**Kick-off: four-point probe head for sheet resistance**

Coating labs want a passive measuring head to plug into the resistance meters they already own. It has four contact tips in a straight line, and measures conductive films, coatings and rubber. It is used by hand and in a test stand. We plan 500 a year.

**Measuring**
- Tip pitch 2.00 mm, within 0.05 mm; the meter's factor assumes it.
- Samples from 3 x 10 mm, up to 2 mm thick, and large sheets.
- Total force 3 to 5 N, without relying on the operator's touch. A stand may be 0.5 mm off in height.
- Soft films must survive: mean pressure under a tip below 1 MPa.
- 100 mA and 24 V at most. Each path under 0.3 ohm; over 100 megohm between paths.

**Handling**
- Grip 20 to 35 mm across; nothing wider than 42 mm; length up to 140 mm.
- Up to 180 g with all accessories.
- A careless 100 N push on the tips does no damage.
- The lab replaces a worn tip without soldering.
- A 20 N tug on the cable must not load the electrical joints.
- Room air, 10 to 40 °C; wiped with isopropanol.

**Fixed neighbours**
- Stand arm: plain 24.5 mm hole, up to 8 mm thick, both faces free.
- Meter cable: plug for a 16 mm circular push-pull socket with four contacts. Contacts 1 and 4 carry current; 2 and 3 sense voltage.

**Making and money**
We are a turned-parts shop with a small instrument bench. One person does all the soldering. Works cost should stay under 120 euros a head, and special tooling under 1,500 euros in total.

---

## What the sample and the hand ask for

Four tips share 3 to 5 N, so each gives 0.75 to 1.25 N. At 1.25 N, a pressure of 1 MPa needs a flat at least 1.26 mm across. At 2 mm pitch the flats must also stay apart. A 1.5 mm flat head does both, with 0.5 mm between heads.

The abuse case is 100 N, or 25 N a tip if all four share it evenly. It must pass through solid stops, never through a spring or a solder joint.

## Four tips that all touch

| Choice | Options | Result |
|---|---|---|
| Tips | Four rigid tips | Lose: on a hard, slightly uneven sample only two are sure to touch |
| | Four separately sprung pins | Chosen |
| Tip form | Point with a 0.2 mm contact | Loses: 0.95 N / 0.0314 mm² = 30 MPa |
| | 1.5 mm flat | Chosen: 0.95 N / 1.77 mm² = 0.54 MPa |
| Hand force | Operator judges the travel | Loses: the force is not repeatable |
| | Removable foot that lands at a set travel | Chosen; it comes off for stand work |
| Housing | Moulded | Loses: the mould would break the tooling limit |
| | Turned from bar | Chosen |
| Body metal | Brass | Loses: the 23.9 cm³ sleeve alone would weigh 203 g |
| | Aluminium | Chosen: 65 g |

I buy complete spring pins of the 75 mil series, since making four tiny sprung assemblies here would not suit the cost aim. The spring rate is 0.18 N/mm, with 2.8 mm of preload:

- At rest: 2.8 x 0.18 = 0.50 N a pin.
- At 2.5 mm working travel in a stand: 4 x 5.3 x 0.18 = 3.8 N in all.
- At the 4 mm stop: 4 x 6.8 x 0.18 = 4.9 N.

A stand error of 0.5 mm changes the total by only 0.36 N.

## Keeping 2 mm at the tip

The tip stands 5.7 mm out of its barrel, so guide play is magnified. With 0.01 mm of play on lands spanning 12 mm, it can shift 0.005 + 5.7 x 0.01 / 12 = 0.010 mm. A guided span of only 3 mm would allow 0.024 mm, and two neighbours leaning apart would use nearly the whole tolerance. I therefore specify the long guide.

Each pin plugs into a receptacle, whose sprung leaves let it be pulled out from the front. The receptacle's collar sits on an insulating holder and sets the tip height. The holder has four drilled 1.35 mm holes, with 0.65 mm webs. A press fit in the nose would squeeze those holes, so the 9.9 mm holder is bonded into a 10 mm seat.

The 1.32 mm receptacles have play in their holes. A gauge sets their pitch while epoxy cures behind the holder. The epoxy is 6 mm deep and stops 4 mm short of the slits that free the leaves.

## One nose, two caps

The nose screws into the sleeve with M16 x 1 and carries M20 x 1 outside. For stand work a plain cap covers the spanner flats and most of the thread. For hand work the foot cap replaces it. Its soles lie 1.75 mm behind the free tips, and its two legs leave the tips in sight.

A small sample lies between the legs. With the soles 2.5 mm behind the tips, the pins would bottom on one thicker than 1.5 mm, and the hand would set the force. At 1.75 mm, a sample 2 mm thick takes 3.75 mm of the 4 mm stroke. The foot is therefore screwed home for every sample and locked with a nylon screw. It gives 4 x 4.55 x 0.18 = 3.3 N on thin films and 4 x 6.55 x 0.18 = 4.7 N at 2 mm thick.

Backing the foot off half a turn to line up its legs would leave 4 x 4.05 x 0.18 = 2.9 N on a thin film. So the legs line up at home: they are milled, and the row of pins is turned to suit, on a master nose and foot. An error of 0.05 mm along the thread turns the legs by 18°, which still leaves the tips in sight. The foot is acetal, which neither scratches nor bridges the film.

## Holding the arm and feeding the leads

The arm's plain hole calls for clamping on both faces. A 16 mm long M24 x 1 neck passes through it, and a 7.5 mm knurled ring pulls the arm against the sleeve. With an 8 mm arm, 15.5 mm of neck is used.

The neck belongs to a separate rear cap. In one piece with the sleeve, the cavity could be reached only through 16 mm openings. The leads need more room: they are long enough to solder the socket 45 mm outside the head, and then fold into an S about 19 mm across. The sleeve's bore is 20 mm.

A socket that screws in would twist the leads. This one has a plain tail, slides in and is clamped by an M3 set screw, which also takes cable pull. The leads are twisted with the current pair on one diagonal and the sense pair on the other, to reduce pickup.

## What each piece is made from

| Piece | Material | Process and what it asks |
|---|---|---|
| Sleeve, front cap, knurled ring | Aluminium 6061-T6, black anodised | Turned, the ring also knurled; chamfers, and a relief at the sleeve's blind thread |
| Nose | Same | Turned, two flats milled |
| Rear cap | Same | Turned; hexagon broached through, M3 hole drilled and tapped |
| Foot cap | Acetal | Turned as a cup; legs milled with the cup screwed home on the master nose, M3 hole drilled and tapped |
| Pin holder | PEI | Turned; four holes drilled in one set-up |
| Potting | Cast epoxy | Poured with the nose upright |
| Label | Polyester film | Cut as a rectangle and wrapped |

Pins, receptacles, socket, wire, heat-shrink sleeves and screws are bought. At 500 a year, the special tooling is a pitch gauge, a master nose and foot, a hexagon broach, a label die, threaded holding bushes and simple jigs. The bush that holds a nose copies the sleeve's spigot and shoulder, so that a foot can be screwed home on it. The master nose is cut off short of the milled flats, where a whole one would stand 1 mm into the cutter's path.

## Closing it up without twisting the wires

1. Hold the nose in its bush and screw the master foot home. Bond the holder in the nose with its row of holes in line with the foot's legs, and take the foot off. Insert the receptacles, set them on the gauge and pot them.
2. Solder and sleeve the front ends of the leads, with the pins left out so that no flux enters them.
3. Tighten the rear cap into the sleeve with a 12 mm key, at 6 N·m with thread locker.
4. Pass the leads through and screw in the nose, also at 6 N·m. Their far ends are still free to turn.
5. Solder the socket outside, push it home and tighten its screw.
6. Fit ring, front cap and label, then push in the pins. Pack the foot cap with its lock screw.

The two 6 N·m joints should stay put when a user turns the ring or a cap with up to 3 N·m.

## Does it answer the brief?

| Target | Verdict |
|---|---|
| Pitch within 0.05 mm | To be tested. Pin and barrel play can take 2 x 0.016 = 0.032 mm, which leaves 0.018 mm for placing the receptacles. The meter's factor also assumes contacts small against the pitch: for 1.5 mm flats, and for 3 mm strips, it must be worked out before release |
| 3 x 10 mm samples | Met: the tips cover 1.5 x 7.5 mm |
| 2 mm thick samples | Nominally met: with the foot home, the pins use 3.75 mm of their 4 mm stroke. The height tolerances from sole to tip must still be summed against the 0.25 mm left. A large sheet carries the soles, so there the pins use 1.75 mm |
| 3 to 5 N | Met with nominal springs only: 3.5 to 4.2 N for a stand 0.5 mm off, and 3.3 to 4.7 N in hand use with the foot screwed home. Missed if the foot is left half a turn out on a thin film: 2.9 N. Whether the spring spread fits in the 0.3 N left at each end is to be tested; the pin order must hold the sum of four between 3 / 3.28, or 8% under nominal, and 5 / 4.72, or 6% over |
| Below 1 MPa | Met: 1.22 / 1.77 = 0.69 MPa at full stroke; not assured once the pins bottom |
| 100 mA, 24 V | Met: pins are rated 3 A, the socket 5 A and 60 V |
| Path resistance and insulation | To be tested |
| Grip, width, length | Met: 30.2 mm over the label, 36 mm at the foot, 120.5 mm |
| Up to 180 g | Met: 146 g with the foot |
| 100 N push | To be tested. Shared evenly, it gives 25 N / 0.306 mm² = 82 MPa at the barrel's crimp, before local bending; a tilted push loads one pin far more, up to 100 / 0.306 = 327 MPa, which must be compared with the barrel's yield strength |
| Tip change without soldering | Met; the pull of about 2 N is to be tested |
| 20 N cable tug | Load path bypasses the joints; grip to be tested |
| 10 to 40 °C, isopropanol | Heat moves the span by about 0.005 mm; wiping to be tested |
| Stand arm and meter plug | Met: a 24 mm neck in the 24.5 mm hole, with 15.5 of its 16 mm used; a 16 mm socket with four contacts |
| One person soldering | 8 x 500 = 4,000 joints a year; the time they take is still to be measured |
| 120 euros; 1,500 euros tooling | Not costed; both must be priced before release. Bought pins, turned parts and the absence of moulds serve both |

Some weak spots stay open. The pins are unsealed, so the tips must point down during wiping; the labs have yet to be asked if that suits them. Flat tips will not pierce the oxide on silicon. A damaged receptacle means changing the whole nose.

design.py (build123d, millimetres) builds the pieces and their assembly, and ends with product, the parts list, where each made piece names the folder of its shop programs. Its other words: bodies: what moves as one, the first standing still; joins: how the copies of a body hold; joints: a tree, each at 0 in the pose drawn; flexible: thin and springy; stops: copies that meet at the end of a range; springs: their two ends; order: each copy with the way it comes from, and how far; show: about six seconds of the product at work; stands: false if it is held, hung or bolted down; beside: lies by the product; in_place: wound, tied or threaded where it sits; yearly: how many are made in a year; spec: the ratings, loads, sizes and flows of such a product; harnesses: wires and cables with their ends, holds and runs, cut to length.

FILE: design.py
"""Linear four-point probe head, 2 mm pitch. Each piece is built along z, with its front end (the socket shell: its seat) at z = 0."""
from math import cos, radians, sin, sqrt, tan

from build123d import *


PITCH = 2
PIN_X = [(k - 1.5) * PITCH for k in range(4)]
STROKE = 4
WORKING_TRAVEL = 2.5  # in a stand: about 400 gf on the four pins
FOOT_TRAVEL = 1.75  # by hand: a small sample 2 thick between the legs adds 2, still short of the stop

# Threads: ISO 261 fine, M24 x 1, M20 x 1 and M16 x 1
THREAD_PITCH = 1
CAP_THREAD, NOSE_THREAD, PLUG_THREAD = 24, 20, 16
RELIEF_W = 2
RELIEF_UNDER, RELIEF_OVER = 1.5, 0.4  # on the diameter: outside and inside threads
LEAD_IN = 0.7
EDGE = 0.5

# Spring pin, bought complete: 75 mil test-probe series, with a long guide of 0.01 play that holds the tip within 0.01
HEAD_D, HEAD_L = 1.5, 1.7
SHANK_D = 0.75
GUIDE_L, WAIST_D, WAIST_L, TAIL_L = 5.5, 0.5, 5, 1.5
TAIL_SLANT = 10  # the spring pushes the tail against the barrel's wall
SPRING_D, SPRING_WIRE, SPRING_L = 0.7, 0.12, 13  # 60 coils, 15.8 free: 0.18 N/mm, 0.5 N at rest, 1.22 N at full stroke
BARREL_D, BARREL_WALL = 1.02, 0.13
CRIMP_BORE, CRIMP_W, VENT_D = 0.62, 0.6, 0.3
WAIST_Z = HEAD_L + STROKE + GUIDE_L
TAIL_Z = WAIST_Z + WAIST_L
PLUNGER_L = TAIL_Z + TAIL_L
BARREL_BORE = BARREL_D - 2 * BARREL_WALL
CRIMP_END = GUIDE_L + WAIST_L
BARREL_L = CRIMP_END + TAIL_L + SPRING_L + BARREL_WALL

# Receptacle of the same series
RECEPTACLE_D, RECEPTACLE_BORE, RECEPTACLE_L = 1.32, 1.03, 30
COLLAR_D, COLLAR_L = 1.6, 0.5  # lies on the holder's face and sets the tip's height
BARREL_PROUD = 0.5  # so that the pin's own head pushes the barrel home to the receptacle's floor
GRIP_BORE, GRIP_Z, GRIP_L = 1, 21.5, 1  # detent, behind the potting and the plunger's travel
SLIT_W, SLIT_L = 0.3, 3  # part the detent into four leaves, which let the pin go at about 2 N
CUP_D, CUP_BORE, CUP_L = 1.3, 0.9, 3

# Leads, each from a pin to the socket's contact of the same number: number, net, colour and amps, in their order round the twisted quad
LEADS = [(1, "I+", "red", 0.1), (2, "V+", "yellow", 0.001), (4, "I-", "blue", 0.1), (3, "V-", "green", 0.001)]
LEAD_WIRE, LEAD_D = "AWG28 PTFE flex", 0.8  # 19 silvered strands; PTFE neither leaks nor shrinks back from the iron
SHRINK_BORE, SHRINK_WALL, SHRINK_L = 1.25, 0.25, 7  # sleeve over each solder joint
BARE_L, SHRINK_GRIP = 1, 3  # from the cup's mouth to the insulation, and to where the sleeve grips it
FORK_L, BRANCH_L = 14, 12  # cup to fork, and the wire from grip to fork: a sleeve waits there, clear of the iron
QUAD_L, SOCKET_DRAW = 85, 45  # the twisted stretch between the forks lets the socket be soldered this far out
FOLD_D = 17  # with the socket home, the slack lies folded in an S against the sleeve's bore
FOLD = [(-4, 120), (7, 60), (0, 0), (-7, -60), (4, -120)]  # along the axis from the fold's middle, and angle round it

# Pin holder and nose
HOLDER_D, HOLDER_SUNK = 10, 2
HOLDER_L, HOLDER_PLAY, HOLDER_EDGE = 10, 0.1, 0.3  # a bonded slip fit, which leaves the pin holes their size and pitch
PIN_HOLE = 1.35  # 75 mil series: the receptacles slide in, and are bonded by the potting while a gauge holds their pitch
NOSE_FACE_D, CONE_L = 11.5, 2.8
LAND_D, LAND_END = 18.6, 3.8
NOSE_THREAD_END, NOSE_SHOULDER, NOSE_FLATS = 13.3, 18.3, 17  # a neck with spanner flats lies between the two
NOSE_PLUG_L, NOSE_BORE, POTTING_L = 9, 8.5, 6
ANCHOR_D, ANCHOR_Z, ANCHOR_W = 9.5, 2, 1.5  # groove that keys the potting in the nose
HOLDER_SEAT = HOLDER_SUNK + HOLDER_L
NOSE_L = NOSE_SHOULDER + NOSE_PLUG_L

# Front cap, and the foot cap that takes its place for use by hand
CAP_D, CAP_L, CAP_CHAMFER, CAP_MOUTH = 28.5, 18, 1.8, 1
CAP_BORE, CAP_DEPTH = 21, 11
FOOT_D, FOOT_BORE, FOOT_W, FOOT_PLATE, FOOT_HOLE, FLAT_OVERRUN = 36, 28, 18, 2.5, 20.3, 0.3
FOOT_GAP = 12  # trims the feather edges where the hole breaks through the flats

# Sleeve and label
SLEEVE_D, SLEEVE_BODY_L = 30, 61
SPIGOT_D, SPIGOT_L, SLEEVE_BORE, SLEEVE_WEB, REAR_DEPTH = 20.7, 6.5, 20, 12, 11
SLEEVE_L = SPIGOT_L + SLEEVE_BODY_L
LABEL_MARGIN, LABEL_L, LABEL_T = 8.5, 48.5, 0.1
LABEL_WRAP = 356

# Rear cap and the ring that clamps a stand's arm on its neck
NECK_L, RING_D, RING_L = 16, 30, 7.5
KNURL_TEETH, KNURL_DEPTH, KNURL_ANGLE = 90, 0.3, 30  # diamond knurl, DIN 82 RGE 1
SOCKET_SEAT = 16
HEX_AF, HEX_PILOT, HEX_L = 12.1, 12.3, 12  # for a 12 mm key to ISO 2936
HEX_FUNNEL, HEX_SINK = 3.5, 1.5  # front and rear mouth: they guide the leads through, over no square edge
REAR_L = REAR_DEPTH + NECK_L

# Socket: 16 mm circular push-pull, four contacts
SOCKET_D, SOCKET_L = 16, 14
KEY_D, KEY_DEPTH, KEY_Z, KEY_ANGLE = 2.5, 0.4, 9.5, 235
SOCKET_BORE, SOCKET_TAIL_D, SOCKET_BACK, FLANGE_D, FLANGE_T = 13.2, 15.9, 7.5, 19, 1.5
INSERT_L, CONTACT_D, CONTACT_L, CONTACT_CIRCLE = 11, 1.5, 22, 7.6
BEAD_D, BEAD_Z, BEAD_L = 14, 7.5, 1.5  # holds the insert in the shell
CONTACT_ANGLES = [135, 225, 45, 315]  # contacts 1 and 4 carry the current on one diagonal, 2 and 3 sense on the other

# Set screws to ISO 4026, M3: length, distance from the rear end of their cap, and angle round it
SCREW_D, SCREW_PITCH, SCREW_EDGE, SCREW_KEY, SCREW_KEY_L = 3, 0.5, 0.35, 1.5, 1.2
SET_L, SET_BACK, SET_ANGLE = 3, 3.5, 90  # holds the socket, and lies below the root of the neck's thread
SET_SINK = 4.6  # countersink, so that no burr stops the ring
LOCK_L, LOCK_BACK, LOCK_ANGLE = 5, 3, 0  # locks the foot cap on the spigot, screwed home for every sample

# Places along the axis, from the tips
BARREL_AT = HEAD_L + STROKE
RECEPTACLE_AT = BARREL_AT + BARREL_PROUD
NOSE_AT = RECEPTACLE_AT + COLLAR_L - HOLDER_SUNK
SLEEVE_AT = NOSE_AT + NOSE_SHOULDER
SEAM_AT = SLEEVE_AT + SPIGOT_L
CAP_AT = SEAM_AT - CAP_L
RING_AT = SLEEVE_AT + SLEEVE_L
REAR_AT = RING_AT - REAR_DEPTH
SOCKET_AT = RING_AT + NECK_L
PIN_CUP_AT = RECEPTACLE_AT + RECEPTACLE_L
SOCKET_CUP_AT = SOCKET_AT - SOCKET_BACK - CUP_L
FRONT_FORK_AT, REAR_FORK_AT = PIN_CUP_AT + FORK_L, SOCKET_CUP_AT - FORK_L
FOOT_H = CAP_AT - FOOT_TRAVEL  # the soles land at this travel
FOOT_L = FOOT_H + CAP_L
AXIS_Z, LYING = SLEEVE_D / 2 + LABEL_T, (-90, 0, 0)
FOOT_PLACE = Location((50, 25, SLEEVE_D / 2), LYING)


def boss(d, start, end, mode=Mode.ADD):
    with Locations((0, 0, (start + end) / 2)):
        Cylinder(d / 2, end - start, mode=mode)


def bore(d, start, end):
    boss(d, start, end, Mode.SUBTRACT)


def rim(piece, d, z):
    """The round edge of diameter d at height z."""
    return [e for e in piece.edges().filter_by(GeomType.CIRCLE) if abs(2 * e.radius - d) + abs(e.arc_center.Z - z) < 1e-4]


def hex_socket(across, start, end):
    with BuildPart(mode=Mode.PRIVATE) as key:
        with BuildSketch(Plane.XY.offset(start)):
            RegularPolygon(across / 2, 6, major_radius=False)
        extrude(amount=end - start)
    add(key.part, mode=Mode.SUBTRACT)


def radial(z, angle, r=0):
    """A place at height z and radius r, facing outward."""
    return Rot(0, 0, angle) * Location((r, 0, z), (0, 90, 0))


def pin_row():
    return Locations(*[(x, 0) for x in PIN_X])


def tail_plane():
    return Plane(Location((0, 0, PLUNGER_L - SHANK_D / 2 * tan(radians(TAIL_SLANT))), (TAIL_SLANT, 0, 0)))


def make_plunger():
    with BuildPart() as plunger:
        boss(HEAD_D, 0, HEAD_L)
        boss(SHANK_D, HEAD_L, WAIST_Z)
        boss(WAIST_D, WAIST_Z, TAIL_Z)
        boss(SHANK_D, TAIL_Z, PLUNGER_L + 1)
        split(bisect_by=tail_plane(), keep=Keep.BOTTOM)
    return plunger.part


def make_barrel():
    with BuildPart() as barrel:
        groove = (CRIMP_END - CRIMP_W + BARREL_WALL, CRIMP_END - BARREL_WALL)
        boss(BARREL_D, 0, groove[0])
        boss(CRIMP_BORE + 2 * BARREL_WALL, *groove)  # crimp, rolled into the plunger's waist
        boss(BARREL_D, groove[1], BARREL_L)
        fillet(rim(barrel, BARREL_D, BARREL_L), BARREL_WALL)  # end, rolled in behind the spring
        bore(BARREL_BORE, 0, CRIMP_END - CRIMP_W)
        bore(CRIMP_BORE, 0, CRIMP_END)
        bore(BARREL_BORE, CRIMP_END, BARREL_L - BARREL_WALL)
        bore(VENT_D, 0, BARREL_L)
    return barrel.part


def make_pin_spring():
    with BuildPart() as spring:
        boss(SPRING_D, 0, SPRING_L)
        bore(SPRING_D - 2 * SPRING_WIRE, 0, SPRING_L)
    return spring.part


def make_receptacle():
    with BuildPart() as receptacle:
        boss(COLLAR_D, 0, COLLAR_L)
        boss(RECEPTACLE_D, COLLAR_L, RECEPTACLE_L)
        bore(RECEPTACLE_BORE, 0, GRIP_Z)
        bore(GRIP_BORE, GRIP_Z, GRIP_Z + GRIP_L)
        bore(RECEPTACLE_BORE, GRIP_Z + GRIP_L, BARREL_L - BARREL_PROUD)
        bore(CUP_BORE, RECEPTACLE_L - CUP_L, RECEPTACLE_L)
        with Locations((0, 0, GRIP_Z + GRIP_L / 2)), PolarLocations(RECEPTACLE_D / 2, 4):
            Box(RECEPTACLE_D / 2, SLIT_W, SLIT_L, mode=Mode.SUBTRACT)
    return receptacle.part


def make_joint_sleeve():
    with BuildPart() as sleeve:  # shrunk on its cup, and down on the lead
        boss(SHRINK_BORE + 2 * SHRINK_WALL, 0, CUP_L + SHRINK_WALL)
        boss(LEAD_D + 2 * SHRINK_WALL, CUP_L, SHRINK_L)
        bore(SHRINK_BORE, 0, CUP_L)
        bore(LEAD_D, 0, SHRINK_L)
    return sleeve.part


def make_pin_holder():
    with BuildPart() as holder:
        boss(HOLDER_D - HOLDER_PLAY, 0, HOLDER_L)
        chamfer(rim(holder, HOLDER_D - HOLDER_PLAY, HOLDER_L), HOLDER_EDGE)
        with pin_row():
            bore(PIN_HOLE, 0, HOLDER_L)
    return holder.part


def make_potting():
    with BuildPart() as potting:
        boss(NOSE_BORE, 0, POTTING_L)
        boss(ANCHOR_D, ANCHOR_Z, ANCHOR_Z + ANCHOR_W)
        with pin_row():
            bore(RECEPTACLE_D, 0, POTTING_L)
    return potting.part


def make_nose():
    with BuildPart() as nose:
        with BuildSketch(Plane.XZ):  # cone, land and the M20 x 1 for either cap, threaded right up to the neck
            Polygon((0, 0), (NOSE_FACE_D / 2, 0), (LAND_D / 2, CONE_L), (LAND_D / 2, LAND_END), (NOSE_THREAD / 2, LAND_END + LEAD_IN),
                    (NOSE_THREAD / 2, NOSE_THREAD_END - LEAD_IN), (LAND_D / 2, NOSE_THREAD_END), (0, NOSE_THREAD_END), align=None)
        revolve(axis=Axis.Z)
        with BuildSketch(Plane.XY.offset(NOSE_THREAD_END)):
            Circle(LAND_D / 2)
            Rectangle(NOSE_THREAD, NOSE_FLATS, mode=Mode.INTERSECT)
        extrude(amount=NOSE_SHOULDER - NOSE_THREAD_END)
        boss(PLUG_THREAD - RELIEF_UNDER, NOSE_SHOULDER, NOSE_SHOULDER + RELIEF_W)
        boss(PLUG_THREAD, NOSE_SHOULDER + RELIEF_W, NOSE_L)  # M16 x 1 into the sleeve
        chamfer(rim(nose, PLUG_THREAD, NOSE_L), LEAD_IN)
        bore(NOSE_BORE, 0, NOSE_L)
        bore(HOLDER_D, 0, HOLDER_SEAT)
        bore(ANCHOR_D, HOLDER_SEAT + ANCHOR_Z, HOLDER_SEAT + ANCHOR_Z + ANCHOR_W)
    return nose.part


def make_front_cap():
    with BuildPart() as cap:
        boss(CAP_D, 0, CAP_L)
        chamfer(rim(cap, CAP_D, 0), CAP_CHAMFER)
        bore(NOSE_THREAD, 0, CAP_L)  # M20 x 1
        bore(CAP_BORE, CAP_L - CAP_DEPTH, CAP_L)
        chamfer(rim(cap, NOSE_THREAD, 0), CAP_MOUTH)
    return cap.part


def make_foot_cap():
    with BuildPart() as foot:
        boss(FOOT_D, 0, FOOT_H)
        boss(SLEEVE_D, FOOT_H, FOOT_L)
        with BuildSketch():  # two flats leave two legs, with the tips in sight between them
            Circle(FOOT_D)
            Rectangle(2 * FOOT_D, FOOT_W, mode=Mode.SUBTRACT)
            Rectangle(FOOT_GAP, FOOT_HOLE)
        extrude(amount=FOOT_H + FLAT_OVERRUN, mode=Mode.SUBTRACT)
        bore(FOOT_BORE, 0, FOOT_H - FOOT_PLATE)
        chamfer(foot.edges().group_by(Axis.Z)[0], EDGE)  # the soles have no sharp edge
        bore(NOSE_THREAD, 0, FOOT_L)  # M20 x 1
        bore(FOOT_HOLE, 0, FOOT_H + CAP_MOUTH)
        bore(CAP_BORE, FOOT_L - CAP_DEPTH, FOOT_L)
        with Locations(radial(FOOT_L - LOCK_BACK, LOCK_ANGLE)):
            bore(SCREW_D, 0, SLEEVE_D)
    return foot.part


def make_sleeve():
    with BuildPart() as sleeve:
        boss(SPIGOT_D, 0, SPIGOT_L)
        boss(SLEEVE_D, SPIGOT_L, SLEEVE_L)
        chamfer(rim(sleeve, SPIGOT_D, 0) + rim(sleeve, SLEEVE_D, SPIGOT_L) + rim(sleeve, SLEEVE_D, SLEEVE_L), EDGE)
        bore(PLUG_THREAD, 0, SLEEVE_WEB)  # M16 x 1 for the nose
        bore(SLEEVE_BORE, SLEEVE_WEB, SLEEVE_L)
        floor = SLEEVE_L - REAR_DEPTH
        bore(CAP_THREAD, floor, SLEEVE_L)  # M24 x 1 for the rear cap, with its relief
        bore(CAP_THREAD + RELIEF_OVER, floor, floor + RELIEF_W)
    return sleeve.part


def make_label():
    with BuildPart() as label:
        with BuildSketch(Plane.XZ):
            with Locations((SLEEVE_D / 2, 0)):
                Rectangle(LABEL_T, LABEL_L, align=Align.MIN)
        revolve(axis=Axis.Z, revolution_arc=LABEL_WRAP)
    return label.part


def make_rear_cap():
    with BuildPart() as cap:
        boss(CAP_THREAD, 0, REAR_L)  # M24 x 1 from end to end
        chamfer(cap.edges().filter_by(GeomType.CIRCLE), LEAD_IN)
        bore(HEX_PILOT, 0, HEX_L)
        bore(SOCKET_SEAT, HEX_L, REAR_L)
        chamfer(rim(cap, HEX_PILOT, 0), HEX_FUNNEL)
        chamfer(rim(cap, HEX_PILOT, HEX_L), HEX_SINK)
        hex_socket(HEX_AF, 0, HEX_L)
        with Locations(radial(REAR_L - SET_BACK, SET_ANGLE, CAP_THREAD / 2)):
            CounterSinkHole(SCREW_D / 2, SET_SINK / 2, CAP_THREAD / 2, counter_sink_angle=90)
    return cap.part


def make_set_screw(length):
    with BuildPart() as screw:
        boss(SCREW_D, -length, 0)
        chamfer(screw.edges().filter_by(GeomType.CIRCLE), SCREW_EDGE)
        hex_socket(SCREW_KEY, -SCREW_KEY_L, 0)
    return screw.part


def make_knurled_ring():
    with BuildPart() as ring:
        boss(RING_D, 0, RING_L)
        chamfer(ring.edges().filter_by(GeomType.CIRCLE), EDGE)
        bore(CAP_THREAD, 0, RING_L)  # M24 x 1
        flank = KNURL_DEPTH * sqrt(2)
        for slant in (KNURL_ANGLE, -KNURL_ANGLE):
            with Locations((0, 0, RING_L / 2)), PolarLocations(RING_D / 2, KNURL_TEETH, start_angle=1):
                Box(flank, flank, RING_L / cos(radians(slant)), rotation=(slant, 0, 45), mode=Mode.SUBTRACT)
    return ring.part


def make_socket_shell():
    with BuildPart() as shell:
        boss(SOCKET_TAIL_D, -SOCKET_BACK, 0)  # plain: it slides in without turning its leads
        boss(FLANGE_D, 0, FLANGE_T)
        boss(SOCKET_D, FLANGE_T, SOCKET_L)
        fillet(rim(shell, SOCKET_D, SOCKET_L), EDGE)
        bore(SOCKET_BORE, -SOCKET_BACK, SOCKET_L)
        bore(BEAD_D, BEAD_Z - SOCKET_BACK, BEAD_Z + BEAD_L - SOCKET_BACK)
        with Locations(radial(KEY_Z, KEY_ANGLE)):  # dimple that keys the plug
            boss(KEY_D, SOCKET_BORE / 2 - KEY_DEPTH, SOCKET_BORE / 2 + KEY_DEPTH)
            bore(KEY_D, SOCKET_D / 2 - KEY_DEPTH, SOCKET_D)
    return shell.part


def make_socket_insert():
    with BuildPart() as insert:
        boss(SOCKET_BORE, 0, INSERT_L)
        boss(BEAD_D, BEAD_Z, BEAD_Z + BEAD_L)
        with PolarLocations(CONTACT_CIRCLE / 2, 4, CONTACT_ANGLES[0]):
            bore(CONTACT_D, 0, INSERT_L)
    return insert.part


def make_socket_contact():
    with BuildPart() as contact:
        boss(CUP_D, 0, CUP_L)
        boss(CONTACT_D, CUP_L, CONTACT_L)
        fillet(rim(contact, CONTACT_D, CONTACT_L), EDGE)
        bore(CUP_BORE, 0, CUP_L)
    return contact.part


def at(along, x=0, y=0):
    """A place in the head, which lies on its side with its tips toward -y."""
    return Location((x, along, AXIS_Z - y), LYING)


def point(*place):
    return list(at(*place).position)


def on_circle(angle, d=CONTACT_CIRCLE):
    return d / 2 * cos(radians(angle)), d / 2 * sin(radians(angle))


if __name__ == "__main__":
    plunger, barrel, spring, receptacle = make_plunger(), make_barrel(), make_pin_spring(), make_receptacle()
    contact, joint_sleeve = make_socket_contact(), make_joint_sleeve()
    assembly = Compound(children=[
        at(SLEEVE_AT) * make_sleeve(),  # Sleeve-1
        at(SEAM_AT + LABEL_MARGIN) * Rot(0, 0, 270 - LABEL_WRAP / 2) * make_label(),  # Label-1
        at(CAP_AT) * make_front_cap(),  # Front cap-1
        at(NOSE_AT) * make_nose(),  # Nose-1
        at(NOSE_AT + HOLDER_SUNK) * make_pin_holder(),  # Pin holder-1
        at(NOSE_AT + HOLDER_SEAT) * make_potting(),  # Potting-1
        *[at(RECEPTACLE_AT, x) * receptacle for x in PIN_X],  # Receptacle
        *[at(BARREL_AT, x) * barrel for x in PIN_X],  # Barrel
        *[at(PLUNGER_L, x) * spring for x in PIN_X],  # Pin spring
        *[at(0, x) * plunger for x in PIN_X],  # Plunger
        at(REAR_AT) * make_rear_cap(),  # Rear cap-1
        at(RING_AT) * make_knurled_ring(),  # Knurled ring-1
        at(SOCKET_AT) * make_socket_shell(),  # Socket shell-1
        at(SOCKET_AT - SOCKET_BACK) * make_socket_insert(),  # Socket insert-1
        *[at(SOCKET_CUP_AT, *on_circle(a)) * contact for a in CONTACT_ANGLES],  # Socket contact
        *[at(PIN_CUP_AT - CUP_L, x) * joint_sleeve for x in PIN_X],  # Joint sleeve
        *[at(SOCKET_CUP_AT + CUP_L, *on_circle(a)) * Rot(180, 0, 0) * joint_sleeve for a in CONTACT_ANGLES],  # Joint sleeve
        at(SOCKET_AT) * radial(-SET_BACK, SET_ANGLE, SOCKET_TAIL_D / 2 + SET_L) * make_set_screw(SET_L),  # Set screw-1
        FOOT_PLACE * make_foot_cap(),  # Foot cap-1
        FOOT_PLACE * radial(FOOT_L - LOCK_BACK, LOCK_ANGLE, SPIGOT_D / 2 + LOCK_L) * make_set_screw(LOCK_L),  # Lock screw-1
    ])

PINS = range(1, 5)
FRONT, REAR = [0, -1, 0], [0, 1, 0]
SOCKET = "circular push-pull connector, 16 mm flanged socket with plain tail, 4 pins, 60 V, 5 A"
PROBE = "spring test probe, 75 mil series, long guide, flat head 1.5, stroke 4, 0.5 to 1.22 N, 3 A"


def copies(name, numbers=PINS):
    return [f"{name}-{n}" for n in numbers]


def anodised(folder, *threads):
    return {"folder": folder, "material": "aluminium 6061-T6", "finish": "black anodised", "threads": list(threads)}


def thread(male, d, start, end, pitch=THREAD_PITCH):
    return {"male": male, "d": d, "pitch": pitch, "from": [0, 0, start], "to": [0, 0, end]}


def screw_hole(z, angle, inner_d, outer_d):
    start, end = (list(radial(z, angle, d / 2).position) for d in (outer_d, inner_d))
    return {"male": False, "d": SCREW_D, "pitch": SCREW_PITCH, "from": start, "to": end}


def harness():
    """A star quad, I+ opposite I- and V+ opposite V-, bound with heat-shrink at both forks; each end is soldered in its cup and sleeved."""
    fold = [point((FRONT_FORK_AT + REAR_FORK_AT) / 2 + along, *on_circle(angle, FOLD_D)) for along, angle in FOLD]
    runs = [{"via": ["front fork", QUAD_L, *fold, "rear fork"], "cover": "twisted"}]
    ends, holds = {}, {"front fork": {"at": point(FRONT_FORK_AT), "along": REAR}, "rear fork": {"at": point(REAR_FORK_AT), "along": REAR}}

    def solder(end, copy, sleeve, cup, across, out, fork):
        ends[end] = {"on": copy, "by": "solder", "at": point(cup, *across), "out": out}
        holds[f"sleeve{sleeve}"] = {"by": f"Joint sleeve-{sleeve}", "at": point(cup + out[1] * SHRINK_GRIP, *across), "along": out}
        runs.append([end, SHRINK_GRIP - BARE_L, f"sleeve{sleeve}", BRANCH_L, fork])

    for n, x, angle in zip(PINS, PIN_X, CONTACT_ANGLES):
        solder(f"pin{n}", f"Receptacle-{n}", n, PIN_CUP_AT, (x, 0), REAR, "front fork")
        solder(f"socket{n}", f"Socket contact-{n}", n + 4, SOCKET_CUP_AT, on_circle(angle), FRONT, "rear fork")
    wires = [[net, f"pin{n}.1", f"socket{n}.1", f"{LEAD_WIRE} {colour}", amps] for n, net, colour, amps in LEADS]
    return {"name": "Probe leads", "after": "Potting-1", "ends": ends, "holds": holds, "runs": runs, "wires": wires}


def unscrews(body, seat, way, length):
    """From its seat to half a turn past the end of its thread."""
    return {"name": body, "type": "screw", "on": "head", "moves": body, "at": point(seat), "axis": way, "pitch": THREAD_PITCH,
            "range": [0, 360 * length / THREAD_PITCH + 180], "comes_out": True}


def press_pins(travel):
    return {"move": {f"pin {n}": travel for n in PINS}, "seconds": 0.8}


product = {
    "name": "Linear four-point probe head",
    "yearly": 500,
    "pieces": {
        "Sleeve": anodised("sleeve", thread(False, PLUG_THREAD, 0, SLEEVE_WEB), thread(False, CAP_THREAD, SLEEVE_L - REAR_DEPTH + RELIEF_W, SLEEVE_L)),
        "Front cap": anodised("front_cap", thread(False, NOSE_THREAD, CAP_MOUTH, CAP_L - CAP_DEPTH)),
        "Foot cap": {"folder": "foot_cap", "material": "acetal (POM)", "finish": "black plastic",  # neither scratches nor bridges the film
                     "threads": [thread(False, NOSE_THREAD, FOOT_H + CAP_MOUTH, FOOT_L - CAP_DEPTH),
                                 screw_hole(FOOT_L - LOCK_BACK, LOCK_ANGLE, CAP_BORE, SLEEVE_D)]},
        "Nose": anodised("nose", thread(True, NOSE_THREAD, LAND_END, NOSE_THREAD_END), thread(True, PLUG_THREAD, NOSE_SHOULDER + RELIEF_W, NOSE_L)),
        "Rear cap": anodised("rear_cap", thread(True, CAP_THREAD, 0, REAR_L), screw_hole(REAR_L - SET_BACK, SET_ANGLE, SOCKET_SEAT, CAP_THREAD)),
        "Knurled ring": anodised("knurled_ring", thread(False, CAP_THREAD, 0, RING_L)),
        "Pin holder": {"folder": "pin_holder", "material": "PEI", "finish": "#6b4423 plastic"},
        "Potting": {"folder": "potting", "material": "cast epoxy", "finish": "black plastic"},
        "Label": {"folder": "label", "material": "polyester film", "finish": "#e4e5ee plastic"},
        "Plunger": {"bought": PROBE, "material": "phosphor bronze", "finish": "nickel", "grams": 0.08},
        "Barrel": {"bought": PROBE, "material": "nickel silver", "finish": "gold", "grams": 0.08},
        "Pin spring": {"bought": PROBE, "material": "spring steel", "finish": "gold", "grams": 0.01},
        "Receptacle": {"bought": "test-probe receptacle with collar, 75 mil series, 1.32 x 30, solder cup, 3 A", "material": "nickel silver", "finish": "gold", "grams": 0.16},
        "Joint sleeve": {"bought": "heat-shrink sleeve 1.5/0.5 x 7, thin wall", "material": "polyolefin", "finish": "black plastic", "grams": 0.01, "flexible": True},
        "Set screw": {"bought": f"ISO4026 M{SCREW_D}x{SET_L}"},
        "Lock screw": {"bought": f"set screw M{SCREW_D} x {LOCK_L}, nylon, hexagon socket", "material": "PA6", "finish": "black plastic", "grams": 0.04,
                       "threads": [thread(True, SCREW_D, 0, -LOCK_L, SCREW_PITCH)]},
        "Socket shell": {"bought": SOCKET, "material": "zinc alloy, nickel plated", "finish": "nickel", "grams": 9.6},
        "Socket insert": {"bought": SOCKET, "material": "phenolic", "finish": "black plastic", "grams": 2},
        "Socket contact": {"bought": SOCKET, "material": "brass, silver plated", "finish": "silver", "grams": 0.3},
    },
    "bodies": {"head": ["Sleeve-1"], "ring": ["Knurled ring-1"], "cap": ["Front cap-1"], **{f"plunger {n}": [f"Plunger-{n}"] for n in PINS}},
    "joins": [
        ["Label-1", "Sleeve-1", "glue"],
        # Tightened to their shoulders by key and spanner, 6 Nm, with a medium thread locker
        ["Rear cap-1", "Sleeve-1", "glue"], ["Nose-1", "Sleeve-1", "glue"],
        ["Pin holder-1", "Nose-1", "glue"],  # epoxy all round, cured against the shoulder before potting
        ["Potting-1", "Nose-1", "glue"],
        ["Potting-1", "Pin holder-1", "glue"],
        *[["Potting-1", f"Receptacle-{n}", "glue"] for n in PINS],
        *[[f"Receptacle-{n}", "Pin holder-1", "glue"] for n in PINS],
        *[[f"Barrel-{n}", f"Receptacle-{n}", "press"] for n in PINS],  # the detent's leaves: tweezers behind the head pull the pin out
        *[[f"Joint sleeve-{n}", f"Receptacle-{n}", "press"] for n in PINS],  # shrunk on by heat
        *[[f"Joint sleeve-{n + 4}", f"Socket contact-{n}", "press"] for n in PINS],  # shrunk on by heat
    ],
    "joints": [
        *[{"name": f"pin {n}", "type": "slide", "on": "head", "moves": f"plunger {n}", "at": point(BARREL_AT, x), "axis": REAR, "range": [0, STROKE]}
          for n, x in zip(PINS, PIN_X)],
        unscrews("ring", RING_AT, REAR, NECK_L),
        unscrews("cap", SEAM_AT, FRONT, SEAM_AT - CAP_DEPTH - NOSE_AT - LAND_END),
    ],
    "stops": [
        *[{"joint": f"pin {n}", "at": end, "between": [f"Plunger-{n}", f"Barrel-{n}"]} for n in PINS for end in (0, STROKE)],
        {"joint": "ring", "at": 0, "between": ["Knurled ring-1", "Sleeve-1"]},
        {"joint": "cap", "at": 0, "between": ["Front cap-1", "Sleeve-1"]},
    ],
    "springs": [{"copy": f"Pin spring-{n}", "from": [f"plunger {n}", point(PLUNGER_L, x)], "to": ["head", point(PLUNGER_L + SPRING_L, x)]}
                for n, x in zip(PINS, PIN_X)],
    "harnesses": [harness()],
    "order": [
        {"put": ["Nose-1"]},
        {"put": ["Pin holder-1"], "from": FRONT, "travel": 15},
        {"put": copies("Receptacle"), "from": FRONT, "travel": 35},
        {"put": ["Potting-1"], "in_place": "poured"},
        *[{"put": [sleeve], "from": REAR, "travel": 10} for sleeve in copies("Joint sleeve")],  # slid down the soldered leads, and shrunk
        {"group": "body", "steps": [{"put": ["Sleeve-1"]}, {"put": ["Rear cap-1"], "from": REAR, "travel": 15}]},
        {"put": ["@body"], "from": REAR, "travel": 20},  # screwed on over the straight leads, whose far ends are still free to turn
        {"group": "socket", "steps": [
            {"put": ["Socket shell-1", "Socket insert-1", *copies("Socket contact")]},
            {"put": copies("Joint sleeve", range(5, 9)), "from": FRONT, "travel": 10}]},
        {"put": ["@socket"], "from": REAR, "travel": SOCKET_DRAW},  # soldered and sleeved outside the cap, then pushed home without turning
        {"put": ["Set screw-1"], "from": [0, 0, -1], "travel": 10},
        {"put": ["Knurled ring-1"], "from": REAR, "travel": 35},
        {"put": ["Front cap-1"], "from": FRONT, "travel": 30},
        {"put": ["Label-1"], "in_place": "wound"},  # self-adhesive, wrapped round once
        *[{"put": [f"Barrel-{n}", f"Pin spring-{n}", f"Plunger-{n}"], "from": FRONT, "travel": 35} for n in PINS],
        {"put": ["Foot cap-1"], "from": [0, 0, 1], "travel": 35},
        {"put": ["Lock screw-1"], "from": [1, 0, 0], "travel": 10},
    ],
    "show": [press_pins(WORKING_TRAVEL), press_pins(0), press_pins(STROKE), press_pins(0),
             {"move": {"ring": 1800}, "seconds": 1.5}, {"move": {"ring": 0}, "seconds": 1.5}],
    "stands": False,  # held in the hand, or clamped in a stand
    "beside": ["Foot cap-1", "Lock screw-1"],  # an exchange part that screws on in place of the front cap
    "spec": {
        "mates": [["Rear cap-1", "M24x1", point(SOCKET_AT), REAR], ["Nose-1", "M20x1", point(NOSE_AT + LAND_END), FRONT],
                  ["Socket shell-1", "push-pull socket 16, 4 pins", point(SOCKET_AT + SOCKET_L), REAR]],
        "loads": [*[{"joint": f"pin {n}", "newtons": 25} for n in PINS],  # a hand's 100 N on the four stops
                  {"joint": "ring", "newton_metres": 3}, {"joint": "cap", "newton_metres": 3}],
        "range_c": [10, 40], "volts": 24, "watts": 0.01, "grams": 146,
    },
}
